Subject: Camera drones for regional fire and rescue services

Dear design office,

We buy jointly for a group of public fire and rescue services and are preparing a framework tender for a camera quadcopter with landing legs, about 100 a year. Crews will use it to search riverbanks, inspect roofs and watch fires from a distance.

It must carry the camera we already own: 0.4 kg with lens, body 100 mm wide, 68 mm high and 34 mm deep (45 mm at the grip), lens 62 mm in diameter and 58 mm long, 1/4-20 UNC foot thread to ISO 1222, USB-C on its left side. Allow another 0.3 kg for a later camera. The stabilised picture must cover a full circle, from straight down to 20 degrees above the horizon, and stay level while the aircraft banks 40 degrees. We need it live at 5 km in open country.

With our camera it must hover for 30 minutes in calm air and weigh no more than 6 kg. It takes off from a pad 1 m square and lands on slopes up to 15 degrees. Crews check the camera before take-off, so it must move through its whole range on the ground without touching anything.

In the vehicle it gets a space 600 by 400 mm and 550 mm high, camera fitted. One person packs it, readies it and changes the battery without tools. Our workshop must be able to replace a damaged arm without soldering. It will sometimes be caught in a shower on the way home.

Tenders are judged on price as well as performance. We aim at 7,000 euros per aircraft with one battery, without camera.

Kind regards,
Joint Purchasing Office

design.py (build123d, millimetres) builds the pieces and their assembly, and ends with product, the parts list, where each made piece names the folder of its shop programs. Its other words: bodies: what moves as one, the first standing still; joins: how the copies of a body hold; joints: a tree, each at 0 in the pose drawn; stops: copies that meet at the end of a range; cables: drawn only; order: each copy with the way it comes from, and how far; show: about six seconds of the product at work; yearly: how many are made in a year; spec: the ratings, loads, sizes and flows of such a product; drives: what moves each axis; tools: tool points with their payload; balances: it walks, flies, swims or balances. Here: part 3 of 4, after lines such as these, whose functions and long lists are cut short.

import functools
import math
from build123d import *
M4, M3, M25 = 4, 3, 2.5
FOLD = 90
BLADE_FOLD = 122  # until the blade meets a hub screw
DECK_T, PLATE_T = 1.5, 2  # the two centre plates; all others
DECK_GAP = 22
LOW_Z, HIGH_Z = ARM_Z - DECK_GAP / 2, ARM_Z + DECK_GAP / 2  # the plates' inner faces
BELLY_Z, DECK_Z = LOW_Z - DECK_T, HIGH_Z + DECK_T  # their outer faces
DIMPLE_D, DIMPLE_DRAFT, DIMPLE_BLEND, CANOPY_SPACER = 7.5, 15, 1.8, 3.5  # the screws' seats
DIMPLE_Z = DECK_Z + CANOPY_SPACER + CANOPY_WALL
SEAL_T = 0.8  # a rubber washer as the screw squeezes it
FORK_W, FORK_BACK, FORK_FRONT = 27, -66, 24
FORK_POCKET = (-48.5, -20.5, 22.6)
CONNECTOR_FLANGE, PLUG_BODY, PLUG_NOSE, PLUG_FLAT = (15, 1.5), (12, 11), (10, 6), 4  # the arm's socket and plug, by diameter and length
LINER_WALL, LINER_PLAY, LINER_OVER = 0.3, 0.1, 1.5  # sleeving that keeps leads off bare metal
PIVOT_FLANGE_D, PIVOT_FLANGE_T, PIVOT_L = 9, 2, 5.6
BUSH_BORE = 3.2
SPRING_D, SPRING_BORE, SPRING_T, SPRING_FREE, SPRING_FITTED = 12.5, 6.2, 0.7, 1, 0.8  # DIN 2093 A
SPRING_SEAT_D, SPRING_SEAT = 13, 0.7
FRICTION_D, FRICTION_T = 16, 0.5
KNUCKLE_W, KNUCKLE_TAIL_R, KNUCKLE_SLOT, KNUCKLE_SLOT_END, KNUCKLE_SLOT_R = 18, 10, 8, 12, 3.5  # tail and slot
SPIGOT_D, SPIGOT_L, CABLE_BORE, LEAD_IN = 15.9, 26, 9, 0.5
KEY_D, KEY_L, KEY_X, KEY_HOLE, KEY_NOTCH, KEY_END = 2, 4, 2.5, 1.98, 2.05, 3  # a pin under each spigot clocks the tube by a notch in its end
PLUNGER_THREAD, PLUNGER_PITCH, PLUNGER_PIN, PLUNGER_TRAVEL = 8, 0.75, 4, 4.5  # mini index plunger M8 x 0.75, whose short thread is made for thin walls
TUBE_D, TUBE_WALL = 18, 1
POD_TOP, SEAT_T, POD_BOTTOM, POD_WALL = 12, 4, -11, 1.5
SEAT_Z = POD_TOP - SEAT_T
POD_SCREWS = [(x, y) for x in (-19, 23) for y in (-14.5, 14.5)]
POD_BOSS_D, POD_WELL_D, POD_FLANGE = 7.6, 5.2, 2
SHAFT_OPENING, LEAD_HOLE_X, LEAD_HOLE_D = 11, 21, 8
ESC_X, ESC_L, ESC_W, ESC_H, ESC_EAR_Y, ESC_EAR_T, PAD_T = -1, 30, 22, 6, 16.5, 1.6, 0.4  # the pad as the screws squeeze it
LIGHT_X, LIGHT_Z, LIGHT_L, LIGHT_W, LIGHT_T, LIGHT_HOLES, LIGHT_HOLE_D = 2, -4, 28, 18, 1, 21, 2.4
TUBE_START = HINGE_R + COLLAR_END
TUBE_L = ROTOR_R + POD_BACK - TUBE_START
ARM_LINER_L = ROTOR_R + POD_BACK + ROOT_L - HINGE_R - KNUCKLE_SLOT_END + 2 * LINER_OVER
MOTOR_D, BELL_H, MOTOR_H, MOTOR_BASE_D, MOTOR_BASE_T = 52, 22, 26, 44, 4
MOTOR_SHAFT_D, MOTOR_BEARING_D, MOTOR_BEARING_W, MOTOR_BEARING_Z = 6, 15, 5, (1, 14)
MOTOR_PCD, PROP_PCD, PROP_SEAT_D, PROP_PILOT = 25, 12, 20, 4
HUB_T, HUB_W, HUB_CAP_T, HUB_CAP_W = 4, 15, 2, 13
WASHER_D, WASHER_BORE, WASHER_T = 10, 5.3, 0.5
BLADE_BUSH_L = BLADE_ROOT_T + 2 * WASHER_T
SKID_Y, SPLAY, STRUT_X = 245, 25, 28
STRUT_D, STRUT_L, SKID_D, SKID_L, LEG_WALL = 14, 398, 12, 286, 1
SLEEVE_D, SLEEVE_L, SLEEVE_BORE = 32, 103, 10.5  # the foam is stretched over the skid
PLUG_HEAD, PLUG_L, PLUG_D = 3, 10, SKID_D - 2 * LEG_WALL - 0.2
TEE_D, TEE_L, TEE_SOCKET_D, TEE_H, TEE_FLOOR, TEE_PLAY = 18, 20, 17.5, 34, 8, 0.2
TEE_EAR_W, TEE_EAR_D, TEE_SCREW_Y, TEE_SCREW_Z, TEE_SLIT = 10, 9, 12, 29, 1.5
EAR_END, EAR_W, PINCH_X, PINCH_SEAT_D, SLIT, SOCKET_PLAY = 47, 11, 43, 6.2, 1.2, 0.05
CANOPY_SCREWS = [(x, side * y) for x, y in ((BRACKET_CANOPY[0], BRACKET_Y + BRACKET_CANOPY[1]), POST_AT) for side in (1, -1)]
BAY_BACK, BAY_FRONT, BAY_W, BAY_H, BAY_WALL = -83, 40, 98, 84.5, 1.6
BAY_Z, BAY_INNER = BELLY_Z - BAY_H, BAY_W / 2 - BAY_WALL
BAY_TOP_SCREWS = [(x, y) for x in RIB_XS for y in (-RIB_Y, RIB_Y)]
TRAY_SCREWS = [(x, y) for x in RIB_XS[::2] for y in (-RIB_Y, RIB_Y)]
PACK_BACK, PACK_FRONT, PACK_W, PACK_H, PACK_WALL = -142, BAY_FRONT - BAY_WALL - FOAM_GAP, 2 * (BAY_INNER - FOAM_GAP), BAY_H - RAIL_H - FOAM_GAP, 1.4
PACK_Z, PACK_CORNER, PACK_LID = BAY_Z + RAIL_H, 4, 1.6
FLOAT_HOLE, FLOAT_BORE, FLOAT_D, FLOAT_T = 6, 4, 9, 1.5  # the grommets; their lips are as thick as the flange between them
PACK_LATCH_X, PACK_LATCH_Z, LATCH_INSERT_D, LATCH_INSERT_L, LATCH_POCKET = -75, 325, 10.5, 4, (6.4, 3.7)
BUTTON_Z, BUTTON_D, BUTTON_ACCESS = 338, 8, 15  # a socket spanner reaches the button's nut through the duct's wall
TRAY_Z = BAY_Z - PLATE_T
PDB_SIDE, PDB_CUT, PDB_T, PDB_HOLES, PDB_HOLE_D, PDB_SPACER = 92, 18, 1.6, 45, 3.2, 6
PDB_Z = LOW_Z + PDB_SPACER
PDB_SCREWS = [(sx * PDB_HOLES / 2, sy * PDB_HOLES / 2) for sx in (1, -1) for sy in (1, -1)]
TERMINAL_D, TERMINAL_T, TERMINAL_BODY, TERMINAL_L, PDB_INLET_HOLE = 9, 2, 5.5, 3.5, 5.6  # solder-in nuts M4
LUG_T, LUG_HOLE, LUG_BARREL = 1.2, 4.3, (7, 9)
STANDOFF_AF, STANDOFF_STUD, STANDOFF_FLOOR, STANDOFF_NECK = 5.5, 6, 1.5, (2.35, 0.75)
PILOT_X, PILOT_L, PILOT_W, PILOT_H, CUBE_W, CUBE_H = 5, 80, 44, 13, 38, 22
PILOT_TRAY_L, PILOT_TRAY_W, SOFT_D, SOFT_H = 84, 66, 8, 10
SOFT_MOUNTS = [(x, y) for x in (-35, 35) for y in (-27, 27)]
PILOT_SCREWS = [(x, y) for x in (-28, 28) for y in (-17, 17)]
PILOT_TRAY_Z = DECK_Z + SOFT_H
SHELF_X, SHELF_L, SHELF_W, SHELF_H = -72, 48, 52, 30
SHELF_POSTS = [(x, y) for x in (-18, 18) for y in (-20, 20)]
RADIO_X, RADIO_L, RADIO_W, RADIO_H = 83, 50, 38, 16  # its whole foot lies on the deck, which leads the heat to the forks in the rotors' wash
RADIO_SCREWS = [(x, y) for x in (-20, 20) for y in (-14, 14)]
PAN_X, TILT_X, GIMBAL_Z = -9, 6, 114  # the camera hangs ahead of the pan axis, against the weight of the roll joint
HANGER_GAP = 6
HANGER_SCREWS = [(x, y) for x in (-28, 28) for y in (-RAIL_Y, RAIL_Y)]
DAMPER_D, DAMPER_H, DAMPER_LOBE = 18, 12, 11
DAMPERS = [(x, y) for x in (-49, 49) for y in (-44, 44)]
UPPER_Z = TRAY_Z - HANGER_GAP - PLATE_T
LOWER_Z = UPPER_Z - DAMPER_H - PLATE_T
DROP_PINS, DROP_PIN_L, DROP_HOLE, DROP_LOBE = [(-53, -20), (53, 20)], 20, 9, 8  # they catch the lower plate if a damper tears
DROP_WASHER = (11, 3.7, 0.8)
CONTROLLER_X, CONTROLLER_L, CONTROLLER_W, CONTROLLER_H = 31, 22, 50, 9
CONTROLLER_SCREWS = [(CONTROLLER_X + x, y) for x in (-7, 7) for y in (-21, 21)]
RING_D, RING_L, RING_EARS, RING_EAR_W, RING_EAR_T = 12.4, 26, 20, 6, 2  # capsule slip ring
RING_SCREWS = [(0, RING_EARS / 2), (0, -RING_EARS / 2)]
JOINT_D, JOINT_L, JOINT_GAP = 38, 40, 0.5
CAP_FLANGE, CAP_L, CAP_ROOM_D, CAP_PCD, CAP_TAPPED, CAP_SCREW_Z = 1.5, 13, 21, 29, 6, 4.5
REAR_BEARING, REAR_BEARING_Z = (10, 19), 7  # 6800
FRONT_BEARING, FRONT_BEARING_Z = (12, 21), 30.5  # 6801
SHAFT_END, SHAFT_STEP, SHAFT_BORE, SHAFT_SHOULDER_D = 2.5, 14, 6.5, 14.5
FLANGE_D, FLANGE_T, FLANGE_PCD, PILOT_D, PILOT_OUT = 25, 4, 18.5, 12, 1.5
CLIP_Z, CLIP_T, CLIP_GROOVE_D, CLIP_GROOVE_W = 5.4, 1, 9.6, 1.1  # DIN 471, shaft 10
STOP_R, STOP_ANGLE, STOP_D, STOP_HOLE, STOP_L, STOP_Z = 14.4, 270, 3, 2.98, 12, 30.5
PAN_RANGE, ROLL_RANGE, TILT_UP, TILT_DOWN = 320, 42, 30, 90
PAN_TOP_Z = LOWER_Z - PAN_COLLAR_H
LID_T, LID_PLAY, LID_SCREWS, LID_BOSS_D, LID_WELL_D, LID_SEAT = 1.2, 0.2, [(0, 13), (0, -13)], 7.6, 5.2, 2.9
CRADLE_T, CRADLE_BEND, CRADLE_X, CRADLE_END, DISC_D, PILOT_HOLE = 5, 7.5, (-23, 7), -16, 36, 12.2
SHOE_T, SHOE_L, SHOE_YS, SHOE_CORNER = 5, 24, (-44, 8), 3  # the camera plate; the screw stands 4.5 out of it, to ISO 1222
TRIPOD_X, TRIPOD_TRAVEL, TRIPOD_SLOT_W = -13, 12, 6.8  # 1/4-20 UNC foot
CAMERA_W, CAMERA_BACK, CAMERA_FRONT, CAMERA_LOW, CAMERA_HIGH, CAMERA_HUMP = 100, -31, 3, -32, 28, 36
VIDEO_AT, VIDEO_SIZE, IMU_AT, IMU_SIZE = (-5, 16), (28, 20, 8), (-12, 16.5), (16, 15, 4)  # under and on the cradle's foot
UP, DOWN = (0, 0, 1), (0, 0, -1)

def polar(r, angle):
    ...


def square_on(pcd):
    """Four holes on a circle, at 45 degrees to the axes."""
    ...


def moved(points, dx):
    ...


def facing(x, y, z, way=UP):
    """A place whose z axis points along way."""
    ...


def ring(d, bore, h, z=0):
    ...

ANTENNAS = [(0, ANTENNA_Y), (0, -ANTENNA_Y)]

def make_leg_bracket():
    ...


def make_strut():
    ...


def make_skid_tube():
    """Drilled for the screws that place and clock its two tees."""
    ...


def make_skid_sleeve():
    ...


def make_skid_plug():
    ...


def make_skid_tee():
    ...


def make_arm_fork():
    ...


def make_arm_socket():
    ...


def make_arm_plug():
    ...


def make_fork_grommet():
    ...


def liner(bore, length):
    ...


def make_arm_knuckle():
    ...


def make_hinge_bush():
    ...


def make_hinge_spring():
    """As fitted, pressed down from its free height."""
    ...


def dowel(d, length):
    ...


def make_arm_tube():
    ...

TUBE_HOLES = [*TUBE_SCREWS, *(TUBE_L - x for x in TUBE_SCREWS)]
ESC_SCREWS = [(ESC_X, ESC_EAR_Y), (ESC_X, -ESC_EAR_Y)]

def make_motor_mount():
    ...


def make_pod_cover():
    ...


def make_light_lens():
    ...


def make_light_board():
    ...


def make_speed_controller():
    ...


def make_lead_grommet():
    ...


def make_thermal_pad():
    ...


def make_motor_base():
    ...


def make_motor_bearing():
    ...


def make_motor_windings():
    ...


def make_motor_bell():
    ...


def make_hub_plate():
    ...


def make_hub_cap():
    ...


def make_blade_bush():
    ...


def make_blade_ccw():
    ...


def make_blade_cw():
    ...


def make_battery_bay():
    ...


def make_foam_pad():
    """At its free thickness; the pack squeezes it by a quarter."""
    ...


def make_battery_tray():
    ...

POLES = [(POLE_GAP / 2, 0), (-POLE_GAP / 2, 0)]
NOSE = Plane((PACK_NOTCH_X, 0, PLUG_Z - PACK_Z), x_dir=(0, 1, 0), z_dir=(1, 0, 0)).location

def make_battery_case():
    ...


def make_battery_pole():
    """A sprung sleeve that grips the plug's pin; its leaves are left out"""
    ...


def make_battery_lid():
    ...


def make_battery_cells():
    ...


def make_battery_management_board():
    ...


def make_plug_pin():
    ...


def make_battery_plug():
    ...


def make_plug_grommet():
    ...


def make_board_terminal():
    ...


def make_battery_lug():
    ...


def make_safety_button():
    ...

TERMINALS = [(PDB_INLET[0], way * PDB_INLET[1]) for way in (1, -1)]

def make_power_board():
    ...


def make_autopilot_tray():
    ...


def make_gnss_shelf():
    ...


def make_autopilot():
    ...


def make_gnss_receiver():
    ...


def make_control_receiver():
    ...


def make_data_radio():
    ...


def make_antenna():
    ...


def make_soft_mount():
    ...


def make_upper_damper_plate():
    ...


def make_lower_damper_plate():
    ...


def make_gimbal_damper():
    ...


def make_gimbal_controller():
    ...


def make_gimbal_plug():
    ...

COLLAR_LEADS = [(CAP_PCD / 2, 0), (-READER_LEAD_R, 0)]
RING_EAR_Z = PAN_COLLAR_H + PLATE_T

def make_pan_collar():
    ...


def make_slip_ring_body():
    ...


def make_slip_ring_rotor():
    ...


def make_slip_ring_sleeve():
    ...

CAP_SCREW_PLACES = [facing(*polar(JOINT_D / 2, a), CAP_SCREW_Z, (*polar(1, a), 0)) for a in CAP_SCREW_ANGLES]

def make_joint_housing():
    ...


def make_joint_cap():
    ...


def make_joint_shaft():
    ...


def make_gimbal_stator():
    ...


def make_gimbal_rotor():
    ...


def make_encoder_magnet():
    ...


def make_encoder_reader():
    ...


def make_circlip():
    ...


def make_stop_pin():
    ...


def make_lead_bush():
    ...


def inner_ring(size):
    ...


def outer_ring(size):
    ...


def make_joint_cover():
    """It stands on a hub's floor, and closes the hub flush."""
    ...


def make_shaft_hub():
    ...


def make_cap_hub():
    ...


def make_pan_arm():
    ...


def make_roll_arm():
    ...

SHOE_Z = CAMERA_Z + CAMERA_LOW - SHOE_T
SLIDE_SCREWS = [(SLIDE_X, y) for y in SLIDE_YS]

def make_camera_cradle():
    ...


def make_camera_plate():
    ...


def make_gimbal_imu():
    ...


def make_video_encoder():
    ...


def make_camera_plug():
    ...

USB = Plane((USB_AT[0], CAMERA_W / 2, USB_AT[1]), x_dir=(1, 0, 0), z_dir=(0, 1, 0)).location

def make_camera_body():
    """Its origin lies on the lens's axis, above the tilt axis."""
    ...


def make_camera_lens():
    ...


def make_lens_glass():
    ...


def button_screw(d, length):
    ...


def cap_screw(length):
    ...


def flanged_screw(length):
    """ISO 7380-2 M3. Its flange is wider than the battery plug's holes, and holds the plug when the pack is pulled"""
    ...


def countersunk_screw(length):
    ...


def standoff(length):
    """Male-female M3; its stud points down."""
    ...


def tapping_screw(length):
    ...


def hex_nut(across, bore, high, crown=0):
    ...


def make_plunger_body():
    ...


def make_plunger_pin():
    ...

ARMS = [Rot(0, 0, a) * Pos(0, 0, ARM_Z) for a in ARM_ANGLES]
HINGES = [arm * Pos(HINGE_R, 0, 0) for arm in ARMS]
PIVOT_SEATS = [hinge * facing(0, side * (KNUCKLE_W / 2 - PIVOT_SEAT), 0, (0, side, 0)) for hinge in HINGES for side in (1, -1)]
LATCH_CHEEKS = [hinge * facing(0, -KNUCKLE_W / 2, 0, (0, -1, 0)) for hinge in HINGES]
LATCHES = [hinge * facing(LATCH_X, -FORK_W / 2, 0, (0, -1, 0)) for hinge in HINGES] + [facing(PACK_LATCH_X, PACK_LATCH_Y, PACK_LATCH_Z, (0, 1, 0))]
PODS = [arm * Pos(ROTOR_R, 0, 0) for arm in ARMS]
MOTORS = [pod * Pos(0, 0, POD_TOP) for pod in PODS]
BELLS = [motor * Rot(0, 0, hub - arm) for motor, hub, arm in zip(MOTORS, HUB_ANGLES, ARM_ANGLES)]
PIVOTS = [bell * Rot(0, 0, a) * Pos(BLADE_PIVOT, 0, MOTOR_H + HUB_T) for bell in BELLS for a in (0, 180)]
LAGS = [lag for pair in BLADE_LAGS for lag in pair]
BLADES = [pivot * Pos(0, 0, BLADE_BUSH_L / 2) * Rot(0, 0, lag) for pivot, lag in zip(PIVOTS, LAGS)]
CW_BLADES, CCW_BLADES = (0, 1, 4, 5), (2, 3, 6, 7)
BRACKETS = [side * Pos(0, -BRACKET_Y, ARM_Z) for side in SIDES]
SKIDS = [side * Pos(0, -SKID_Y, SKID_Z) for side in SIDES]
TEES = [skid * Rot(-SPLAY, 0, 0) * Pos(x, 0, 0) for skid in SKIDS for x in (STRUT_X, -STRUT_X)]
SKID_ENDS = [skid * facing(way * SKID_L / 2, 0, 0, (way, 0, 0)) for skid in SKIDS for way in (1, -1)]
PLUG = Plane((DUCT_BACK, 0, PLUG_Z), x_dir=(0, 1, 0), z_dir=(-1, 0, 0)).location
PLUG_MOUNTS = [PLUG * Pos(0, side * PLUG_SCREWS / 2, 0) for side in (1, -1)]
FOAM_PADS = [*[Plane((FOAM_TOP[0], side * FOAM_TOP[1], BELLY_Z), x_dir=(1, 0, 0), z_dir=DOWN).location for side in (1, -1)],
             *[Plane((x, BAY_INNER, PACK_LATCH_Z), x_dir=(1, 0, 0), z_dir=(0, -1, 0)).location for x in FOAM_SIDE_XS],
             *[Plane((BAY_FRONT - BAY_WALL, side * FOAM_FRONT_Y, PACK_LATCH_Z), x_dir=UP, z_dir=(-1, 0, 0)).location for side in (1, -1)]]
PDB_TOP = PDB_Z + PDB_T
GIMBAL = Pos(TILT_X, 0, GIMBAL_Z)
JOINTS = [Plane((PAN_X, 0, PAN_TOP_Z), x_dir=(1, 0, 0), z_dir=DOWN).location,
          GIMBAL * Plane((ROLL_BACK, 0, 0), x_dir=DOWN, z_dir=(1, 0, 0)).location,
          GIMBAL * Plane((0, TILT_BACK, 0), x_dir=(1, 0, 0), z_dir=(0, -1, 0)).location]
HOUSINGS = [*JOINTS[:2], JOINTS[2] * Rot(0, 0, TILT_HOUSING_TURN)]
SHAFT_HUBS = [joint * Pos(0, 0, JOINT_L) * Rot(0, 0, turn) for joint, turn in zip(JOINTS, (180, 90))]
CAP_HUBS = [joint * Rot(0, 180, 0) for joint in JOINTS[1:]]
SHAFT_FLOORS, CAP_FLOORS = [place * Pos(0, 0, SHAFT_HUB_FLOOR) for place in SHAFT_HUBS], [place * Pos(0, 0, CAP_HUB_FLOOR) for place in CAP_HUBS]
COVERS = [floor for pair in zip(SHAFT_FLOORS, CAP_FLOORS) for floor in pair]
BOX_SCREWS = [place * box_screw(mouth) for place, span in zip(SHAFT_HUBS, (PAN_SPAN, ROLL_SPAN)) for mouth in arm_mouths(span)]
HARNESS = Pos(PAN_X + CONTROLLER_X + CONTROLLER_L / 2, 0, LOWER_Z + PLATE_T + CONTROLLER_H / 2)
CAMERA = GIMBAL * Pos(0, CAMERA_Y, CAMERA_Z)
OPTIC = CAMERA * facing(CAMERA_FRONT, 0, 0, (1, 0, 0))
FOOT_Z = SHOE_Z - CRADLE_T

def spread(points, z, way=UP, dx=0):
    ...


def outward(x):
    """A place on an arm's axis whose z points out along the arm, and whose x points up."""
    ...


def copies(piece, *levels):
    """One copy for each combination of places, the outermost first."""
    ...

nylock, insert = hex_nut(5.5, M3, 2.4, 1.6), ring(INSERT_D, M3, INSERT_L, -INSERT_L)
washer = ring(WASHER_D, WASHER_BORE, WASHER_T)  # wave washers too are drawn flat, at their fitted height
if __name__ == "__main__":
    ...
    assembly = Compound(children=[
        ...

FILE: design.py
        *copies(ring(6, PDB_HOLE_D, CANOPY_SPACER), spread(CANOPY_SCREWS, DECK_Z)),  # Canopy spacer
        *copies(ring(7, M3, SEAL_T), spread(CANOPY_SCREWS, DIMPLE_Z)),  # Canopy washer
        *copies(button_screw(M3, 14), spread(CANOPY_SCREWS, DIMPLE_Z + SEAL_T)),  # Canopy screw, locking patch
        *copies(make_leg_bracket(), BRACKETS),  # Leg bracket
        *copies(cap_screw(10), BRACKETS, [facing(x, -EAR_W / 2, 0, (0, -1, 0)) for x in (PINCH_X, -PINCH_X)]),  # Pinch screw, thread lock
        *copies(make_strut(), TEES, Pos(0, 0, TEE_FLOOR)),  # Strut
        *copies(make_skid_tee(), TEES),  # Skid tee
        *copies(button_screw(M3, 14), TEES, facing(TEE_EAR_W / 2, TEE_SCREW_Y, TEE_SCREW_Z, (1, 0, 0))),  # Tee screw
        *copies(nylock, TEES, facing(-TEE_EAR_W / 2, TEE_SCREW_Y, TEE_SCREW_Z, (-1, 0, 0))),  # Tee nut
        *copies(tapping_screw(6.5), TEES, facing(0, -TEE_D / 2 - LEAD_IN, 0, (0, -1, 0))),  # Skid screw
        *copies(make_skid_tube(), SKIDS, Rot(-SPLAY, 0, 0)),  # Skid tube
        *copies(make_skid_sleeve(), SKID_ENDS, Pos(0, 0, PLUG_HEAD - SLEEVE_L)),  # Skid sleeve
        *copies(make_skid_plug(), SKID_ENDS),  # Skid plug
        *copies(make_arm_fork(), HINGES),  # Arm fork
        *copies(make_arm_socket(), HINGES, outward(FORK_BACK)),  # Arm socket
        *copies(make_arm_plug(), HINGES, outward(FORK_POCKET[0])),  # Arm plug
        *copies(make_fork_grommet(), HINGES, outward(FORK_POCKET[1])),  # Fork grommet
        *copies(make_arm_knuckle(), HINGES),  # Arm knuckle
        *copies(ring(FRICTION_D, SPRING_BORE, FRICTION_T), LATCH_CHEEKS),  # Hinge washer
        *copies(make_hinge_spring(), LATCH_CHEEKS, Pos(0, 0, (FORK_W - KNUCKLE_W) / 2 - SPRING_SEAT)),  # Hinge disc spring
        *copies(make_hinge_bush(), PIVOT_SEATS),  # Hinge bush
        *copies(countersunk_screw(12), PIVOT_SEATS, Pos(0, 0, PIVOT_L + PIVOT_FLANGE_T)),  # Hinge screw, thread lock
        *copies(make_plunger_body(), LATCHES),  # Index plunger body, thread lock
        *copies(make_plunger_pin(), LATCHES),  # Index plunger pin
        *copies(make_arm_tube(), ARMS, Pos(TUBE_START, 0, 0)),  # Arm tube
        *copies(dowel(KEY_D, KEY_L), ARMS, [Pos(TUBE_START + x, 0, -TUBE_D / 2) for x in (KEY_X, TUBE_L - KEY_X)]),  # Tube key pin
        *copies(button_screw(M25, 4), ARMS, [facing(TUBE_START + x, 0, way * TUBE_D / 2, (0, 0, way)) for way in (1, -1) for x in TUBE_HOLES]),  # Tube screw, thread lock
        *copies(liner(CABLE_BORE, ARM_LINER_L), HINGES, outward(KNUCKLE_SLOT_END - LINER_OVER)),  # Arm liner
        *copies(make_motor_mount(), PODS),  # Motor mount
        *copies(make_lead_grommet(), PODS, Pos(LEAD_HOLE_X, 0, SEAT_Z)),  # Lead grommet
        *copies(make_motor_base(), MOTORS),  # Motor base
        *copies(make_motor_windings(), MOTORS),  # Motor windings
        *copies(make_motor_bearing(), MOTORS, [Pos(0, 0, z) for z in MOTOR_BEARING_Z]),  # Motor bearing
        *copies(make_motor_bell(), BELLS),  # Motor bell
        *copies(countersunk_screw(8), PODS, spread(square_on(MOTOR_PCD), SEAT_Z, DOWN)),  # Motor screw, thread lock
        *copies(make_thermal_pad(), PODS, Pos(ESC_X, 0, SEAT_Z - PAD_T)),  # Thermal pad
        *copies(make_speed_controller(), PODS, Pos(ESC_X, 0, SEAT_Z - PAD_T)),  # Speed controller
        *copies(button_screw(M25, 6), PODS, spread(ESC_SCREWS, SEAT_Z - PAD_T - ESC_EAR_T, DOWN)),  # Controller screw, thread lock
        *copies(make_pod_cover(), PODS),  # Pod cover
        *copies(button_screw(M25, 6), PODS, spread(POD_SCREWS, SEAT_Z - POD_FLANGE, DOWN)),  # Pod screw, thread lock
        *copies(make_light_lens(), PODS, Pos(LIGHT_X, 0, POD_BOTTOM + POD_WALL)),  # Light lens
        *copies(make_light_board(), PODS, Pos(LIGHT_X, 0, LIGHT_Z + LIGHT_T) * Rot(180, 0, 0)),  # Light board
        *copies(tapping_screw(6.5), PODS, spread([(LIGHT_HOLES / 2, 0), (-LIGHT_HOLES / 2, 0)], LIGHT_Z + LIGHT_T, dx=LIGHT_X)),  # Light screw
        *copies(make_hub_plate(), BELLS, Pos(0, 0, MOTOR_H)),  # Hub plate
        *copies(button_screw(M3, 8), BELLS, spread([(PROP_PCD / 2, 0), (-PROP_PCD / 2, 0)], MOTOR_H + HUB_T)),  # Hub screw, thread lock
        *copies(make_blade_bush(), PIVOTS),  # Blade bush
        *copies(washer, PIVOTS),  # Blade washer
        *copies(make_blade_cw(), [BLADES[k] for k in CW_BLADES]),  # Propeller blade CW
        *copies(make_blade_ccw(), [BLADES[k] for k in CCW_BLADES]),  # Propeller blade CCW
        *copies(washer, PIVOTS, Pos(0, 0, BLADE_BUSH_L - WASHER_T)),  # Blade wave washer
        *copies(make_hub_cap(), BELLS, Pos(0, 0, MOTOR_H + HUB_T + BLADE_BUSH_L)),  # Hub cap
        *copies(button_screw(M3, 14), PIVOTS, Pos(0, 0, BLADE_BUSH_L + HUB_CAP_T)),  # Blade screw, thread lock
        Pos(0, 0, BAY_Z) * make_battery_bay(),  # Battery bay-1
        *copies(insert, spread(BAY_TOP_SCREWS, BELLY_Z) + spread(TRAY_SCREWS, BAY_Z, DOWN) + spread(HANGER_SCREWS, BAY_Z, DOWN, PAN_X) + PLUG_MOUNTS),  # Bay insert
        *copies(button_screw(M3, 6), spread(BAY_TOP_SCREWS, LOW_Z) + spread(TRAY_SCREWS, TRAY_Z, DOWN)),  # Bay screw, thread lock
        LATCHES[4] * ring(LATCH_INSERT_D, PLUNGER_THREAD, LATCH_INSERT_L, -LATCH_INSERT_L),  # Latch insert-1
        *copies(make_foam_pad(), FOAM_PADS),  # Foam pad
        PLUG * make_battery_plug(),  # Battery plug-1
        *copies(make_plug_pin(), PLUG, spread(POLES, 0)),  # Plug pin
        *copies(make_plug_grommet(), PLUG_MOUNTS),  # Plug grommet

        *copies(ring(FLOAT_BORE, BUSH_BORE, 3 * FLOAT_T), PLUG_MOUNTS),  # Plug sleeve
        *copies(flanged_screw(10), PLUG_MOUNTS, Pos(0, 0, 3 * FLOAT_T)),  # Plug screw, thread lock
        facing(BAY_FRONT, 0, BUTTON_Z, (1, 0, 0)) * make_safety_button(),  # Safety button-1
        facing(BAY_FRONT - BAY_WALL, 0, BUTTON_Z, (-1, 0, 0)) * hex_nut(10, BUTTON_D, 2),  # Button nut-1
        Pos(0, 0, TRAY_Z) * make_battery_tray(),  # Battery tray-1
        Pos(0, 0, PACK_Z) * make_battery_case(),  # Battery case-1
        Pos(0, 0, PACK_Z) * make_battery_lid(),  # Battery lid-1
        *copies(make_battery_pole(), Pos(0, 0, PACK_Z) * NOSE, spread(POLES, 0)),  # Battery pole
        Pos(0, 0, PACK_Z + PACK_WALL + 0.5) * make_battery_cells(),  # Battery cells-1
        Pos(PACK_BACK + 22, 0, PACK_Z + PACK_WALL) * make_battery_management_board(),  # Battery management board-1
        *copies(standoff(PDB_SPACER), spread(PDB_SCREWS, PDB_Z, DOWN)),  # Board spacer
        Pos(0, 0, PDB_Z) * make_power_board(),  # Power board-1
        *copies(button_screw(M3, 5), spread(PDB_SCREWS, BELLY_Z, DOWN)),  # Board screw, thread lock
        *copies(nylock, spread(PDB_SCREWS, PDB_TOP)),  # Board nut
        *copies(make_board_terminal(), spread(TERMINALS, PDB_TOP)),  # Board terminal
        *copies(make_battery_lug(), spread(TERMINALS, PDB_TOP + TERMINAL_T)),  # Battery lug
        *copies(button_screw(M4, 6), spread(TERMINALS, PDB_TOP + TERMINAL_T + LUG_T)),  # Lug screw, locking patch
        *copies(make_soft_mount(), spread(SOFT_MOUNTS, DECK_Z, dx=PILOT_X)),  # Soft mount
        Pos(PILOT_X, 0, PILOT_TRAY_Z) * make_autopilot_tray(),  # Autopilot tray-1
        *copies(button_screw(M3, 5), spread(SOFT_MOUNTS, HIGH_Z, DOWN, PILOT_X) + spread(SOFT_MOUNTS, PILOT_TRAY_Z + PLATE_T, dx=PILOT_X)),  # Mount screw, thread lock
        Pos(PILOT_X, 0, PILOT_TRAY_Z + PLATE_T) * make_autopilot(),  # Autopilot-1
        Pos(RADIO_X, 0, DECK_Z) * make_data_radio(),  # Data radio-1
        *copies(button_screw(M25, 6), spread(PILOT_SCREWS, PILOT_TRAY_Z, DOWN, PILOT_X) + spread(RADIO_SCREWS, HIGH_Z, DOWN, RADIO_X) + spread(CONTROLLER_SCREWS, LOWER_Z, DOWN, PAN_X)),  # Module screw, thread lock
        *copies(make_antenna(), spread(ANTENNAS, DECK_Z)),  # Antenna
        Pos(SHELF_X, 0, DECK_Z) * make_control_receiver(),  # Control receiver-1
        *copies(ring(6, M3, SHELF_H), spread(SHELF_POSTS, DECK_Z, dx=SHELF_X)),  # Shelf post
        Pos(SHELF_X, 0, DECK_Z + SHELF_H) * make_gnss_shelf(),  # GNSS shelf-1
        Pos(SHELF_X, 0, DECK_Z + SHELF_H + PLATE_T) * make_gnss_receiver(),  # GNSS receiver-1
        *copies(button_screw(M3, 6), spread(ANTENNAS, HIGH_Z, DOWN) + spread(SHELF_POSTS, HIGH_Z, DOWN, SHELF_X) + spread(SHELF_POSTS, DECK_Z + SHELF_H + PLATE_T, dx=SHELF_X)),  # Deck screw, thread lock
        *copies(standoff(HANGER_GAP), spread(HANGER_SCREWS, TRAY_Z, DOWN, PAN_X)),  # Hanger spacer
        Pos(PAN_X, 0, UPPER_Z) * make_upper_damper_plate(),  # Upper damper plate-1
        *copies(button_screw(M3, 6), spread(HANGER_SCREWS, UPPER_Z, DOWN, PAN_X)),  # Hanger screw, thread lock
        *copies(make_gimbal_damper(), spread(DAMPERS, LOWER_Z + PLATE_T, dx=PAN_X)),  # Gimbal damper
        *copies(button_screw(M3, 6), spread(DAMPERS, UPPER_Z + PLATE_T, dx=PAN_X) + spread(DAMPERS, LOWER_Z, DOWN, PAN_X)),  # Damper screw, thread lock
        Pos(PAN_X, 0, LOWER_Z) * make_lower_damper_plate(),  # Lower damper plate-1
        *copies(ring(6, M3, DROP_PIN_L), spread(DROP_PINS, UPPER_Z, DOWN, PAN_X)),  # Anti-drop pin
        *copies(ring(*DROP_WASHER), spread(DROP_PINS, UPPER_Z - DROP_PIN_L, DOWN, PAN_X)),  # Anti-drop washer
        *copies(button_screw(M3, 8), spread(DROP_PINS, UPPER_Z + PLATE_T, dx=PAN_X) + spread(DROP_PINS, UPPER_Z - DROP_PIN_L - DROP_WASHER[2], DOWN, PAN_X)),  # Anti-drop screw, thread lock
        Pos(PAN_X + CONTROLLER_X, 0, LOWER_Z + PLATE_T) * make_gimbal_controller(),  # Gimbal controller-1
        HARNESS * make_gimbal_plug(),  # Gimbal plug-1
        Pos(PAN_X, 0, PAN_TOP_Z) * make_pan_collar(),  # Pan collar-1
        *copies(button_screw(M25, 12), spread(square_on(CAP_PCD), LOWER_Z + PLATE_T, dx=PAN_X)),  # Collar screw, thread lock
        Pos(PAN_X, 0, PAN_TOP_Z) * make_slip_ring_body(),  # Slip ring body-1
        Pos(PAN_X, 0, PAN_TOP_Z) * make_slip_ring_rotor(),  # Slip ring rotor-1
        Pos(PAN_X, 0, PAN_TOP_Z) * make_slip_ring_sleeve(),  # Slip ring sleeve-1
        *copies(button_screw(M25, 8), spread(RING_SCREWS, PAN_TOP_Z + RING_EAR_Z + RING_EAR_T, dx=PAN_X)),  # Slip ring screw, thread lock
        *copies(make_joint_housing(), HOUSINGS),  # Joint housing
        *copies(make_joint_cap(), JOINTS),  # Joint cap
        *copies(button_screw(M25, 6), JOINTS, CAP_SCREW_PLACES),  # Cap screw, thread lock
        *copies(make_joint_shaft(), JOINTS),  # Joint shaft
        *copies(make_gimbal_stator(), JOINTS),  # Gimbal motor stator
        *copies(make_gimbal_rotor(), JOINTS),  # Gimbal motor rotor
        *copies(outer_ring(FRONT_BEARING), JOINTS, Pos(0, 0, FRONT_BEARING_Z)),  # Front bearing outer ring
        *copies(inner_ring(FRONT_BEARING), JOINTS, Pos(0, 0, FRONT_BEARING_Z)),  # Front bearing inner ring
        *copies(outer_ring(REAR_BEARING), JOINTS, Pos(0, 0, REAR_BEARING_Z)),  # Rear bearing outer ring
        *copies(inner_ring(REAR_BEARING), JOINTS, Pos(0, 0, REAR_BEARING_Z)),  # Rear bearing inner ring
        *copies(ring(12.8, REAR_BEARING[0] + 0.2, REAR_BEARING_Z - CLIP_Z - CLIP_T, CLIP_Z + CLIP_T), JOINTS),  # Preload wave washer
        *copies(make_circlip(), JOINTS),  # Circlip
        *copies(make_encoder_magnet(), JOINTS),  # Encoder magnet
        *copies(make_encoder_reader(), JOINTS),  # Encoder reader
        *copies(make_stop_pin(), HOUSINGS[1:], Pos(*polar(STOP_R, STOP_ANGLE), STOP_Z)),  # Stop pin
        *copies(liner(SHAFT_BORE, JOINT_L + PILOT_OUT - SHAFT_END), JOINTS[1:], Pos(0, 0, SHAFT_END)),  # Shaft liner
        *copies(make_lead_bush(), [joint * Pos(CAP_PCD / 2, 0, 0) for joint in JOINTS] + spread(COLLAR_LEADS, PAN_TOP_Z, dx=PAN_X)),  # Lead bush
        *copies(make_shaft_hub(), SHAFT_HUBS),  # Shaft hub
        *copies(make_cap_hub(), CAP_HUBS),  # Cap hub
        SHAFT_HUBS[0] * make_pan_arm(),  # Pan arm-1
        SHAFT_HUBS[1] * make_roll_arm(),  # Roll arm-1
        *copies(button_screw(M25, 6), BOX_SCREWS),  # Gimbal arm screw, thread lock
        *copies(button_screw(M25, 6), SHAFT_FLOORS, spread(square_on(FLANGE_PCD), 0)),  # Shaft hub screw, thread lock
        *copies(button_screw(M25, 8), CAP_FLOORS, spread(square_on(CAP_PCD), 0)),  # Cap hub screw, thread lock
        *copies(make_joint_cover(), COVERS),  # Joint cover
        *copies(button_screw(M25, 5), COVERS, spread(LID_SCREWS, LID_SEAT)),  # Cover screw, thread lock
        GIMBAL * make_camera_cradle(),  # Camera cradle-1
        *copies(button_screw(M25, 8), JOINTS[2], spread(square_on(FLANGE_PCD), JOINT_L + CRADLE_T)),  # Cradle screw, thread lock
        GIMBAL * Pos(0, 0, SHOE_Z) * make_camera_plate(),  # Camera plate-1
        *copies(ring(7, BUSH_BORE, WASHER_T), GIMBAL, spread(SLIDE_SCREWS, FOOT_Z, DOWN)),  # Slide washer
        *copies(button_screw(M3, 10), GIMBAL, spread(SLIDE_SCREWS, FOOT_Z - WASHER_T, DOWN)),  # Slide screw, locking patch
        GIMBAL * Pos(*IMU_AT, SHOE_Z) * make_gimbal_imu(),  # Gimbal IMU-1
        GIMBAL * Pos(*VIDEO_AT, FOOT_Z) * Rot(180, 0, 0) * make_video_encoder(),  # Video encoder-1
        CAMERA * make_camera_body(),  # Camera body-1
        OPTIC * make_camera_lens(),  # Camera lens-1
        OPTIC * make_lens_glass(),  # Lens glass-1
        CAMERA * facing(TRIPOD_X, 0, CAMERA_LOW - SHOE_T, DOWN) * button_screw(6.35, 9.5),  # Camera screw-1
        CAMERA * USB * make_camera_plug(),  # Camera plug-1
    ])


# ======== The product
def named(piece, *numbers):
    return [f"{piece}-{n}" for n in numbers]


def share(k, counts):
    """The copies that belong to the k-th of several like units, by how many each unit has."""
    return [f"{piece}-{k * n + i + 1}" for piece, n in counts.items() for i in range(n)]


def of(k, piece, n=1):
    return share(k, {piece: n})


def point(place, x=0, y=0, z=0):
    return [round(v, 3) for v in (place * Pos(x, y, z)).position]


def heading(place, x, y, z):
    return [round(v, 5) for v in ((place * Pos(x, y, z)).position - place.position).normalized()]


def made(folder, material, finish):
    return {"folder": folder, "material": material, "finish": finish}


def bought(name, material, finish, grams, **more):
    return {"bought": name, "material": material, "finish": finish, "grams": grams, **more}


def standard(name, finish="blackened steel"):
    return {"bought": name, "finish": finish}


def thread(d, points, z0, z1, male=False, pitch=None):
    pitch = pitch or {M4: 0.7, M3: 0.5, M25: 0.45}[d]
    return [{"male": male, "d": d, "pitch": pitch, "from": [x, y, z0], "to": [x, y, z1]} for x, y in points]


def male_female(length):
    return bought(f"male-female hexagon standoff M3 x {length} + {STANDOFF_STUD}, {STANDOFF_AF} across flats, brass", "brass", "nickel", 1.41,
                  threads=thread(M3, ORIGIN, -STANDOFF_NECK[1], -STANDOFF_STUD, True) + thread(M3, ORIGIN, length, STANDOFF_FLOOR))


def put(names, way=None, travel=30):
    names = [names] if isinstance(names, str) else names
    return {"put": names, "from": list(way), "travel": travel} if way else {"put": names}


def group(name, *steps):
    return {"group": name, "steps": list(steps)}


ORIGIN = [(0, 0)]
LAMINATE, ALLOY, SHEET_ALLOY, STAINLESS = "phenolic laminate", "aluminium 6061-T6", "aluminium 5052-H32", "stainless steel 303"
HARD_ALLOY, TUBE_ALLOY = "aluminium 7075-T6", "aluminium 6063-T6"
CARBON, ANODISED, NYLON, SILICONE = "#161618 plastic", "black anodised", "#1c1c1e plastic", "black rubber"
MOTOR = "brushless outrunner motor 4612, 360 KV, 25.2 V 32 A, shaft 4"
GIMBAL_MOTOR = "frameless torque motor 34 x 10, bore 12, 24 V, 0.09 N m"
PACK = "smart lithium-ion battery pack 6S4P, 21.6 V 20 Ah, 432 Wh, 135 A, with switch, protection board, thermistor and SMBus"
BATTERY_PLUG = "anti-spark blind-mate battery plug, 2 poles 120 A and 3 signal pins, with 8 AWG pigtails"
PLUNGER = "mini index plunger M8x0.75, pin 4, travel 4.5, spring 8 N"
ENCODER = "magnetic encoder ring and reader 23, bore 10, absolute 14 bit"
ARM_CONNECTOR = "keyed round plug and socket, 2 poles 30 A and 1 signal pole, with latch"
SLIP_RING = "flanged capsule slip ring 12.4 x 26, 24 ways 2 A, with two screened pairs for 100 Mbit Ethernet"
CAMERA_UNIT = "mirrorless camera with zoom lens, 12 V 6 W, USB-C"
LOCKED, PATCHED = ", thread lock", ", locking patch"

PIECES = {
    "Bottom plate": made("bottom_plate", ALLOY, ANODISED),
    "Top plate": made("top_plate", ALLOY, ANODISED),
    "Canopy": made("canopy", "ASA", "#343230 paint"),
    "Canopy gasket": made("canopy_gasket", "foam", SILICONE),
    "Leg bracket": made("leg_bracket", ALLOY, ANODISED),
    "Skid tee": made("skid_tee", "PA12", NYLON),
    "Skid sleeve": made("skid_sleeve", "foam", "#2e2c2b rubber"),
    "Skid plug": made("skid_plug", "ASA", NYLON),
    "Arm fork": made("arm_fork", ALLOY, ANODISED),
    "Arm knuckle": made("arm_knuckle", ALLOY, ANODISED),
    "Hinge bush": made("hinge_bush", STAINLESS, "stainless steel"),
    "Arm tube": made("arm_tube", HARD_ALLOY, ANODISED),
    "Motor mount": made("motor_mount", ALLOY, ANODISED),
    "Pod cover": made("pod_cover", "PA12", NYLON),
    "Light lens": made("light_lens", "acrylic", "clear"),
    "Light board": made("light_board", "FR4", "green"),
    "Hub plate": made("hub_plate", ALLOY, ANODISED),
    "Hub cap": made("hub_cap", ALLOY, ANODISED),
    "Blade bush": made("blade_bush", STAINLESS, "stainless steel"),
    "Battery bay": made("battery_bay", "PA12", NYLON),
    "Battery tray": made("battery_tray", LAMINATE, CARBON),
    "Power board": made("power_board", "FR4", "green"),
    "Autopilot tray": made("autopilot_tray", LAMINATE, CARBON),
    "GNSS shelf": made("gnss_shelf", LAMINATE, CARBON),
    "Upper damper plate": made("upper_damper_plate", ALLOY, ANODISED),
    "Lower damper plate": made("lower_damper_plate", ALLOY, ANODISED),
    "Pan collar": made("pan_collar", ALLOY, ANODISED),
    "Joint housing": made("joint_housing", ALLOY, ANODISED),
    "Joint cap": made("joint_cap", ALLOY, ANODISED),
    "Joint shaft": made("joint_shaft", HARD_ALLOY, ANODISED),
    "Joint cover": made("joint_cover", "PA12", NYLON),
    "Shaft hub": made("shaft_hub", ALLOY, ANODISED),
    "Cap hub": made("cap_hub", ALLOY, ANODISED),
    "Pan arm": made("pan_arm", TUBE_ALLOY, ANODISED),
    "Roll arm": made("roll_arm", TUBE_ALLOY, ANODISED),
    "Camera cradle": made("camera_cradle", SHEET_ALLOY, ANODISED),
    "Camera plate": made("camera_plate", SHEET_ALLOY, ANODISED),
    "Strut": bought(f"roll-wrapped carbon fibre tube 14 x 12, cut to {STRUT_L}", "carbon fibre", CARBON, 25),
    "Skid tube": bought(f"roll-wrapped carbon fibre tube 12 x 10, cut to {SKID_L}", "carbon fibre", CARBON, 15),
    "Motor base": bought(MOTOR, "aluminium 7075", ANODISED, 19, threads=thread(M3, square_on(MOTOR_PCD), 0, MOTOR_BASE_T)),
    "Motor windings": bought(MOTOR, "copper on silicon steel", "copper", 68),
    "Motor bearing": bought(MOTOR, "bearing steel", "steel", 3.8),
    "Motor bell": bought(MOTOR, "aluminium and steel", ANODISED, 62, threads=thread(M3, [(PROP_PCD / 2, 0), (-PROP_PCD / 2, 0)], MOTOR_H, MOTOR_H - 5)),
    "Speed controller": bought("brushless speed controller 55 A, 6S, with heat spreader", "aluminium and glass-epoxy", "aluminium", 14),
    "Lead grommet": bought("rubber grommet for an 8 mm hole, 8 x 6, 4 mm panel", "rubber", SILICONE, 0.2),
    "Arm socket": bought(ARM_CONNECTOR, "PA6 and gold-plated brass", NYLON, 3),
    "Arm plug": bought(ARM_CONNECTOR, "PA6 and gold-plated brass", NYLON, 2.5),
    "Fork grommet": bought("rubber strain relief grommet for a 13 mm hole, cable 6, 3.5 mm panel", "rubber", SILICONE, 0.8),
    "Arm liner": bought("insulating sleeving tube 8.9 x 8.3, cut to 133", "PVC", NYLON, 1.4),
    "Shaft liner": bought("insulating sleeving tube 6.4 x 5.8, cut to 39", "PVC", NYLON, 0.3),
    "Lead bush": bought("insulating sleeving tube 3 x 1.8, cut to 5", "rubber neoprene", SILICONE, 0.03),
    "Thermal pad": bought("thermal pad 28 x 20 x 0.5, adhesive", "silicone", "grey rubber", 0.6),
    "Propeller blade CW": bought("folding propeller blade 16 x 5.5, clockwise", "carbon-filled nylon", "#77746e plastic", 14),
    "Propeller blade CCW": bought("folding propeller blade 16 x 5.5, anticlockwise", "carbon-filled nylon", "#77746e plastic", 14),
    "Index plunger body" + LOCKED: bought(PLUNGER, "stainless steel", "blackened steel", 4, threads=thread(PLUNGER_THREAD, ORIGIN, 0, -3.9, True, PLUNGER_PITCH)),
    "Index plunger pin": bought(PLUNGER, "stainless steel and nylon", NYLON, 3),
    "Battery case": bought(PACK, "PC-ABS V0", "#222224 plastic", 87),
    "Battery lid": bought(PACK, "PC-ABS V0", "#222224 plastic", 27),
    "Battery pole": bought(PACK, "gold-plated brass", "brass", 2),
    "Battery cells": bought(PACK, "lithium-ion cells 21700", "#2f6f9f plastic", 1680),
    "Battery management board": bought(PACK, "glass-epoxy", "green", 50),
    "Battery plug": bought(BATTERY_PLUG, "PA6", "yellow plastic", 5),
    "Plug pin": bought(BATTERY_PLUG, "gold-plated brass", "brass", 5),
    "Plug grommet": bought("rubber grommet for a 6 mm hole, 6 x 4, 1.5 mm panel", "rubber", SILICONE, 0.23, flexible=True),
    "Plug screw" + LOCKED: bought("flanged button head screw M3 x 10, ISO 7380-2, flange 6.9", "steel", "blackened steel", 0.8, threads=thread(M3, ORIGIN, 0, -10, True)),
    "Plug sleeve": bought("brass spacer sleeve M3 x 4.5, outside 4", "brass", "brass", 0.2),
    "Battery lug": bought("right-angle crimp ring lug M4 for 8 AWG, insulated barrel", "tinned copper", "nickel", 3),
    "Board terminal": bought("solder-in nut M4, 130 A", "tinned brass", "nickel", 1.2, threads=thread(M4, ORIGIN, TERMINAL_T, -TERMINAL_L)),
    "Foam pad": bought("self-adhesive foam pad 20 x 8 x 3, film-faced, 10 N at a quarter's squeeze", "foam", SILICONE, 0.15),
    "Safety button": bought("lit panel push button 8 mm, momentary, 1 A", "stainless steel", "stainless steel", 3, threads=thread(BUTTON_D, ORIGIN, 0, -8, True, 0.75)),
    "Button nut": bought("panel nut M8x0.75", "brass", "nickel", 0.6, threads=thread(BUTTON_D, ORIGIN, 0, 2, pitch=0.75)),
    "Latch insert": bought("knurled bond-in threaded insert M8x0.75 x 4", "brass", "brass", 1.2, threads=thread(PLUNGER_THREAD, ORIGIN, 0, -LATCH_INSERT_L, pitch=PLUNGER_PITCH)),
    "Autopilot": bought("flight controller with three IMUs and barometer, 5 V 3 W", "aluminium and plastic", "#d9641e plastic", 68, threads=thread(M25, PILOT_SCREWS, 0, 5)),
    "GNSS receiver": bought("GNSS receiver with compass, 5 V 0.5 W", "plastic", NYLON, 26),
    "Control receiver": bought("radio control receiver 2.4 GHz, 5 V 0.5 W", "plastic", NYLON, 10),
    "Data radio": bought("data and video radio 2.4 GHz, 12 V 6 W", "aluminium", "aluminium", 50, threads=thread(M25, RADIO_SCREWS, 0, 5)),
    "Antenna": bought("stub antenna 2.4 GHz with coaxial lead, M3 foot", "plastic", NYLON, 4, threads=thread(M3, ORIGIN, 0, 6)),
    "Soft mount": bought("silicone soft mount 8 x 10, two M3 holes", "silicone", "#3a6fb0 rubber", 1, threads=thread(M3, ORIGIN, 0, 4) + thread(M3, ORIGIN, SOFT_H, SOFT_H - 4)),
    "Gimbal damper": bought("silicone ball damper 18 x 12, two bonded M3 inserts", "silicone", SILICONE, 3, threads=thread(M3, ORIGIN, 0, 4.8) + thread(M3, ORIGIN, DAMPER_H, DAMPER_H - 4.8)),
    "Gimbal controller": bought("three-axis brushless gimbal controller, 12 to 26 V, 3 x 1.5 A, passes the payload's supply and Ethernet through", "aluminium", ANODISED, 16, threads=thread(M25, moved(CONTROLLER_SCREWS, -CONTROLLER_X), 0, 5)),
    "Gimbal IMU": bought("inertial sensor module, 5 V", "plastic", NYLON, 2),
    "Gimbal plug": bought("keyed plug with latch, 14 ways", "PA6", NYLON, 1.2),
    "Video encoder": bought("video encoder, USB-C to Ethernet, with camera control and supply, 12 V 2 W", "aluminium", ANODISED, 10),
    "Camera plug": bought("angled USB-C plug with its lead", "PVC", NYLON, 2),
    "Gimbal motor stator": bought(GIMBAL_MOTOR, "copper on silicon steel", "copper", 40),
    "Gimbal motor rotor": bought(GIMBAL_MOTOR, "steel ring with neodymium magnets", "nickel", 18),
    "Encoder magnet": bought(ENCODER, "neodymium", "nickel", 1.4),
    "Encoder reader": bought(ENCODER, "glass-epoxy", "green", 1.2),
    "Slip ring body": bought(SLIP_RING, "plastic", NYLON, 5),
    "Slip ring rotor": bought(SLIP_RING, "plastic and gold-plated brass", "brass", 2),
    "Slip ring sleeve": bought("silicone tube 6.5 x 5, cut to 5", "silicone", SILICONE, 0.1),
    "Camera body": bought(CAMERA_UNIT, "magnesium and plastic", "#1e1e1e paint", 245, threads=thread(6.35, [(TRIPOD_X, 0)], CAMERA_LOW, CAMERA_LOW + 7, pitch=1.27)),
    "Camera lens": bought(CAMERA_UNIT, "aluminium and glass", "#141414 paint", 125),
    "Lens glass": bought(CAMERA_UNIT, "glass", "#10161c plastic", 8),
    "Camera screw": bought("camera screw 1/4-20 UNC x 3/8, button head", "stainless steel", "stainless steel", 4, threads=thread(6.35, ORIGIN, 0, -9.5, True, 1.27)),
    "Plate post": bought("aluminium round spacer M3 x 22, threaded, outside 6", "aluminium", "aluminium", 1.3, threads=thread(M3, ORIGIN, 0, DECK_GAP)),
    "Shelf post": bought("aluminium round spacer M3 x 30, threaded, outside 6", "aluminium", "aluminium", 1.8, threads=thread(M3, ORIGIN, 0, SHELF_H)),
    "Hanger spacer": male_female(HANGER_GAP),
    "Anti-drop pin": bought("aluminium round spacer M3 x 20, threaded, outside 6", "aluminium", ANODISED, 1.2, threads=thread(M3, ORIGIN, 0, DROP_PIN_L)),
    "Anti-drop washer": bought("large or penny washer ISO7093 M3.5, 11 x 0.8, zinc steel", "steel", "blackened steel", 0.5),
    "Canopy spacer": bought("nylon spacer sleeve M3 x 3.5, outside 6", "PA6", NYLON, 0.1),
    "Canopy washer": bought("rubber sealing washer M3, 3 x 7 x 1", "rubber EPDM", SILICONE, 0.05),
    "Board spacer": male_female(PDB_SPACER),
    "Hinge washer": bought("phenolic friction washer M6, 6.2 x 16 x 0.5", LAMINATE, "#4a3524 plastic", 0.1),
    "Hinge disc spring": bought(f"disc spring DIN 2093 A, 12.5 x 6.2 x 0.7, free height {SPRING_FREE}, 660 N", "spring steel 51CrV4", "phosphated, dark grey", 0.51, flexible=True),
    "Blade washer": bought("ptfe washer M5, 5.3 x 10 x 0.5", "PTFE", "white plastic", 0.1),
    "Preload wave washer": bought("wave spring washer 12.8 x 10.2, free height 1.2, 15 N", "stainless spring steel", "stainless steel", 0.1),
    "Circlip": bought("shaft circlip DIN 471 10 x 1, groove 9.6 x 1.1", "spring steel", "blackened steel", 0.43, flexible=True),
    "Blade wave washer": bought("wave spring washer 10 x 5.3, free height 1.1, 25 N", "stainless spring steel", "stainless steel", 0.1),
    "Front bearing outer ring": standard("BEARING 6801", "steel"),
    "Front bearing inner ring": standard("BEARING 6801", "steel"),
    "Rear bearing outer ring": standard("BEARING 6800", "steel"),
    "Rear bearing inner ring": standard("BEARING 6800", "steel"),
    "Stop pin": bought("hardened dowel pin 3 m6 x 12, steel, ISO 8734", "hardened steel, 60 HRC", "ground steel", 0.67),
    "Bay insert": standard("INSERT M3x5", "brass"),
    "Tube key pin": standard("ISO2338 2x4", "stainless steel"),
    "Slide washer": standard("ISO7089 M3"),
    "Tee nut": standard("ISO10511 M3"),
    "Board nut": standard("ISO10511 M3"),
    "Canopy screw" + PATCHED: standard("ISO7380 M3x14"),  # liquid thread lock would craze the canopy
    "Slide screw" + PATCHED: standard("ISO7380 M3x10"),
    "Lug screw" + PATCHED: standard("ISO7380 M4x6"),
    "Tee screw": standard("ISO7380 M3x14"),
    "Skid screw": standard("TAPPING 2.2x6.5"),
    "Light screw": standard("TAPPING 2.2x6.5"),
    "Pinch screw" + LOCKED: standard("ISO4762 M3x10"),
    "Motor screw" + LOCKED: standard("ISO10642 M3x8"),
    "Hinge screw" + LOCKED: standard("ISO10642 M3x12"),
    **{f"{use} screw{LOCKED}": standard(f"ISO7380 {size}") for size, uses in {
        "M2.5x4": ["Tube"], "M2.5x5": ["Cover"], "M2.5x6": ["Controller", "Pod", "Module", "Cap", "Gimbal arm", "Shaft hub"], "M2.5x8": ["Cap hub", "Cradle", "Slip ring"], "M2.5x12": ["Collar"],
        "M3x5": ["Mount", "Board"], "M3x6": ["Bay", "Deck", "Damper", "Hanger"], "M3x8": ["Plate", "Hub", "Anti-drop"], "M3x14": ["Blade"]}.items() for use in uses},
}


def screws(use, first, last):
    return named(f"{use} screw{LOCKED}", *range(first, last + 1))


def screws_of(k, use, n):
    return of(k, f"{use} screw{LOCKED}", n)


def blade_copy(j):
    return f"Propeller blade CW-{CW_BLADES.index(j) + 1}" if j in CW_BLADES else f"Propeller blade CCW-{CCW_BLADES.index(j) + 1}"


def still_side(k):
    return share(k, dict.fromkeys(["Joint housing", "Joint cap", "Gimbal motor stator", "Front bearing outer ring", "Rear bearing outer ring", "Encoder reader", "Lead bush"], 1)) + screws_of(k, "Cap", 3) + [f"Stop pin-{k}"]


def turning_side(k):
    return share(k, dict.fromkeys(["Joint shaft", "Gimbal motor rotor", "Front bearing inner ring", "Rear bearing inner ring", "Preload wave washer", "Circlip", "Encoder magnet"], 1))


def gimbal_arm(k):
    return ([("Pan arm-1", "Roll arm-1")[k]] + share(k, {"Shaft hub": 1, "Cap hub": 1, "Joint cover": 2})
            + screws_of(k, "Gimbal arm", 2) + screws_of(k, "Shaft hub", 4) + screws_of(k, "Cap hub", 4) + screws_of(k, "Cover", 4))


def motor_copies(k):
    return share(k, {"Motor base": 1, "Motor windings": 1, "Motor bearing": 2})


PACK_COPIES = ["Battery case-1", "Battery lid-1", "Battery cells-1", "Battery management board-1", "Battery pole-1", "Battery pole-2"]
CAMERA_COPIES = ["Camera body-1", "Camera lens-1", "Lens glass-1"]
BODIES = {"frame": ["Bottom plate-1"], "battery": PACK_COPIES, "battery latch": ["Index plunger pin-5"],
          "pan": turning_side(0) + gimbal_arm(0) + still_side(1) + ["Slip ring rotor-1", "Slip ring sleeve-1"],
          "roll": turning_side(1) + gimbal_arm(1) + still_side(2) + ["Shaft liner-1"],
          "tilt": (turning_side(2) + ["Shaft liner-2", "Camera cradle-1", "Camera plate-1", "Gimbal IMU-1", "Video encoder-1", "Camera screw-1", "Camera plug-1"] + CAMERA_COPIES
                   + screws("Cradle", 1, 4) + named("Slide screw" + PATCHED, 1, 2) + named("Slide washer", 1, 2))}
JOINS = [["Canopy gasket-1", "Top plate-1", "glue"], ["Latch insert-1", "Battery bay-1", "glue"], *[[spacer, "Top plate-1", "glue"] for spacer in named("Canopy spacer", 1, 2, 3, 4)],
         ["Control receiver-1", "Top plate-1", "glue"], ["GNSS receiver-1", "GNSS shelf-1", "glue"],  # double-sided foam tape that peels off
         ["Gimbal IMU-1", "Camera cradle-1", "glue"], ["Video encoder-1", "Camera cradle-1", "glue"],  # heat-conducting tape
         *[[f"Foam pad-{n}", "Bottom plate-1" if n < 3 else "Battery bay-1", "glue"] for n in range(1, 7)],
         *[[terminal, "Power board-1", "solder"] for terminal in named("Board terminal", 1, 2)],
         ["Slip ring sleeve-1", "Slip ring rotor-1", "press"], ["Slip ring sleeve-1", "Joint shaft-1", "press"], ["Lead bush-4", "Pan collar-1", "glue"], ["Lead bush-5", "Pan collar-1", "glue"],
         *[[arm, f"{end} hub-{n}", "glue"] for n, arm in ((1, "Pan arm-1"), (2, "Roll arm-1")) for end in ("Shaft", "Cap")],
         ["Shaft liner-1", "Joint shaft-2", "glue"], ["Shaft liner-2", "Joint shaft-3", "glue"], ["Stop pin-1", "Joint housing-2", "press"], ["Stop pin-2", "Joint housing-3", "press"],
         ["Gimbal plug-1", "Gimbal controller-1", "press"], ["Camera plug-1", "Camera body-1", "press"],  # their contacts and latches grip
         # The pack and the lens come closed from their makers, by joins of their own
         ["Battery lid-1", "Battery case-1", "glue"], ["Battery management board-1", "Battery case-1", "glue"], ["Lens glass-1", "Camera lens-1", "glue"],
         ["Battery pole-1", "Battery case-1", "press"], ["Battery pole-2", "Battery case-1", "press"],
         *[[insert, "Battery bay-1", "press"] for insert in named("Bay insert", *range(1, 17))]]  # knurled, and melted in with a hot tip
AXES = [{"name": "pan", "type": "hinge", "on": "frame", "moves": "pan", "at": point(JOINTS[0]), "axis": [0, 0, 1], "range": [-PAN_RANGE, PAN_RANGE]},
        {"name": "roll", "type": "hinge", "on": "pan", "moves": "roll", "at": point(JOINTS[1]), "axis": [1, 0, 0], "range": [-ROLL_RANGE, ROLL_RANGE]},
        {"name": "tilt", "type": "hinge", "on": "roll", "moves": "tilt", "at": point(JOINTS[2]), "axis": [0, -1, 0], "range": [-TILT_DOWN, TILT_UP]},
        {"name": "battery latch", "type": "slide", "on": "frame", "moves": "battery latch", "at": point(LATCHES[4]), "axis": [0, 1, 0], "range": [0, PLUNGER_TRAVEL]},
        {"name": "battery", "type": "slide", "on": "frame", "moves": "battery", "at": [0, 0, PACK_Z], "axis": [-1, 0, 0], "range": [0, PACK_FRONT - BAY_BACK + 10], "comes_out": True,
         "after": {"battery latch": PLUNGER_TRAVEL}, "holds_by": ["Index plunger pin-5", "Battery case-1"]}]
DRIVES = [{"joint": axis, "by": of(k, "Gimbal motor stator") + of(k, "Gimbal motor rotor"), "rated": 0.09, "peak": 0.27, "speed": speed}
          for k, (axis, speed) in enumerate((("pan", 180), ("roll", 100), ("tilt", 120)))]
STOPS = []

for k in range(3):  # on bearings and motor halves the glue is retaining compound
    JOINS += [[*share(k, {a: 1, b: 1}), how] for a, b, how in (
        ("Lead bush", "Joint cap", "glue"), ("Gimbal motor stator", "Joint housing", "glue"), ("Gimbal motor rotor", "Joint shaft", "glue"), ("Encoder magnet", "Joint shaft", "glue"), ("Encoder reader", "Joint cap", "glue"),
        ("Front bearing outer ring", "Joint housing", "glue"), ("Rear bearing outer ring", "Joint cap", "glue"), ("Front bearing inner ring", "Joint shaft", "press"), ("Rear bearing inner ring", "Joint shaft", "glue"), ("Circlip", "Joint shaft", "snap"))]

for k, hinge in enumerate(HINGES):
    n = k + 1
    BODIES[f"arm {n}"] = (share(k, {"Arm knuckle": 1, "Hinge bush": 2, "Hinge washer": 1, "Arm tube": 1, "Tube key pin": 2, "Arm liner": 1, "Motor mount": 1, "Lead grommet": 1, "Thermal pad": 1, "Speed controller": 1, "Pod cover": 1, "Light lens": 1, "Light board": 1, "Light screw": 2})
                          + motor_copies(k) + screws_of(k, "Hinge", 2) + screws_of(k, "Tube", 8) + screws_of(k, "Motor", 4) + screws_of(k, "Controller", 2) + screws_of(k, "Pod", 4))
    BODIES[f"latch {n}"] = [f"Index plunger pin-{n}"]
    BODIES[f"rotor {n}"] = share(k, {"Motor bell": 1, "Hub plate": 1, "Hub cap": 1, "Blade bush": 2, "Blade washer": 2, "Blade wave washer": 2}) + screws_of(k, "Hub", 2) + screws_of(k, "Blade", 2)
    JOINS += [[f"Hinge washer-{n}", f"Arm knuckle-{n}", "glue"], [f"Tube key pin-{2 * k + 1}", f"Arm knuckle-{n}", "press"], [f"Tube key pin-{2 * k + 2}", f"Motor mount-{n}", "press"],
              [f"Arm knuckle-{n}", f"Arm tube-{n}", "glue"], [f"Motor mount-{n}", f"Arm tube-{n}", "glue"], [f"Light lens-{n}", f"Pod cover-{n}", "glue"],
              [f"Strut-{n}", f"Leg bracket-{k // 2 + 1}", "clamp"], [f"Strut-{n}", f"Skid tee-{n}", "clamp"], [f"Skid tee-{n}", f"Skid tube-{k // 2 + 1}", "glue"],
              [f"Skid plug-{n}", f"Skid tube-{k // 2 + 1}", "glue"], [f"Arm socket-{n}", f"Arm fork-{n}", "glue"], [f"Arm liner-{n}", f"Motor mount-{n}", "glue"],
              [f"Thermal pad-{n}", f"Motor mount-{n}", "glue"],  # by its own tacky face
              [f"Skid sleeve-{n}", f"Skid tube-{k // 2 + 1}", "press"]]  # the foam is stretched on
    AXES += [{"name": f"latch {n}", "type": "slide", "on": "frame", "moves": f"latch {n}", "at": point(LATCHES[k]), "axis": heading(hinge, 0, -1, 0), "range": [0, PLUNGER_TRAVEL]},
             {"name": f"arm fold {n}", "type": "hinge", "on": "frame", "moves": f"arm {n}", "at": point(hinge), "axis": heading(hinge, 0, 1, 0), "range": [0, FOLD],
              "after": {f"latch {n}": PLUNGER_TRAVEL}, "holds_by": [f"Index plunger pin-{n}", f"Arm knuckle-{n}"]},
             {"name": f"rotor {n}", "type": "hinge", "on": f"arm {n}", "moves": f"rotor {n}", "at": point(MOTORS[k]), "axis": [0, 0, 1 if k % 2 else -1]}]
    STOPS += [{"joint": f"arm fold {n}", "at": at, "between": [f"Arm knuckle-{n}", f"Arm fork-{n}"]} for at in (0, FOLD)]
    DRIVES += [{"joint": f"rotor {n}", "by": [f"Motor windings-{n}", f"Motor bell-{n}"], "rated": 0.45, "peak": 0.8, "speed": 6800 * 6}]
    for j in (2 * k, 2 * k + 1):
        BODIES[f"blade {j + 1}"] = [blade_copy(j)]
        AXES += [{"name": f"blade fold {j + 1}", "type": "hinge", "on": f"rotor {n}", "moves": f"blade {j + 1}", "at": point(PIVOTS[j]), "axis": [0, 0, 1],
                  "range": [-BLADE_FOLD - LAGS[j], BLADE_FOLD - LAGS[j]], "holds_by": [f"Blade wave washer-{j + 1}", blade_copy(j)]}]
        STOPS += [{"joint": f"blade fold {j + 1}", "at": at, "between": [blade_copy(j), f"Hub screw{LOCKED}-{j + 1}"]} for at in AXES[-1]["range"]]

def arm_steps(k):
    # The leads go through liner and grommet before they get their plug, but have no steps of their own
    n = k + 1
    out, back, left, right = (heading(HINGES[k], *v) for v in ((1, 0, 0), (-1, 0, 0), (0, 1, 0), (0, -1, 0)))
    tube_screws = screws_of(k, "Tube", 8)
    return group(
        f"arm {n}", put(f"Motor mount-{n}"), put(f"Tube key pin-{2 * k + 2}", DOWN), put(f"Lead grommet-{n}", UP), put(motor_copies(k) + [f"Motor bell-{n}"], UP), put(screws_of(k, "Motor", 4), DOWN),
        put(f"Thermal pad-{n}", DOWN), put(f"Speed controller-{n}", DOWN), put(screws_of(k, "Controller", 2), DOWN),
        group(f"pod cover {n}", put(f"Pod cover-{n}"), put(f"Light lens-{n}", UP), put(f"Light board-{n}", UP), put(of(k, "Light screw", 2), UP)),
        put(f"@pod cover {n}", DOWN), put(screws_of(k, "Pod", 4), DOWN), put(f"Arm liner-{n}", back, 40), put(f"Arm tube-{n}", back, ARM_LINER_L),
        group(f"knuckle {n}", put(f"Arm knuckle-{n}"), put(f"Tube key pin-{2 * k + 1}", DOWN), put(f"Hinge washer-{n}", right)), put(f"@knuckle {n}", back, 60), put(tube_screws[:4], UP), put(tube_screws[4:], DOWN),
        group(f"fork {n}", put(f"Arm fork-{n}"), put(f"Arm socket-{n}", back), put(f"Fork grommet-{n}", out, 60), {"put": [f"Arm plug-{n}"], "path": [[v * (PLUG_NOSE[1] + 2) for v in out], [0, 0, -DECK_GAP]]}),
        put(f"@fork {n}", UP), put(f"Hinge disc spring-{n}", right),
        *[put(f"{piece}-{2 * k + i}", way) for i, way in ((1, left), (2, right)) for piece in ("Hinge bush", "Hinge screw" + LOCKED)],
        put([f"Index plunger body{LOCKED}-{n}", f"Index plunger pin-{n}"], right))


def leg_steps(k):
    # Each strut goes in alone, up to its shoulder; the skid with its two tees follows as one
    below, outside = heading(TEES[2 * k], 0, 0, -1), heading(TEES[2 * k], 0, -1, 0)
    ends = [(2 * k + 1, heading(SKIDS[k], 1, 0, 0)), (2 * k + 2, heading(SKIDS[k], -1, 0, 0))]
    return [put(of(k, "Strut", 2), below, 50), put(screws_of(k, "Pinch", 2), heading(BRACKETS[k], 0, -1, 0)),
            group(f"skid {k + 1}", put(f"Skid tube-{k + 1}"), *[put(f"{piece}-{n}", way, SKID_L / 2) for piece in ("Skid tee", "Skid plug", "Skid sleeve") for n, way in ends], put(of(k, "Skid screw", 2), outside)),
            put(f"@skid {k + 1}", below, 40), put(of(k, "Tee screw", 2), ends[0][1], 16), put(of(k, "Tee nut", 2), ends[1][1], 10)]
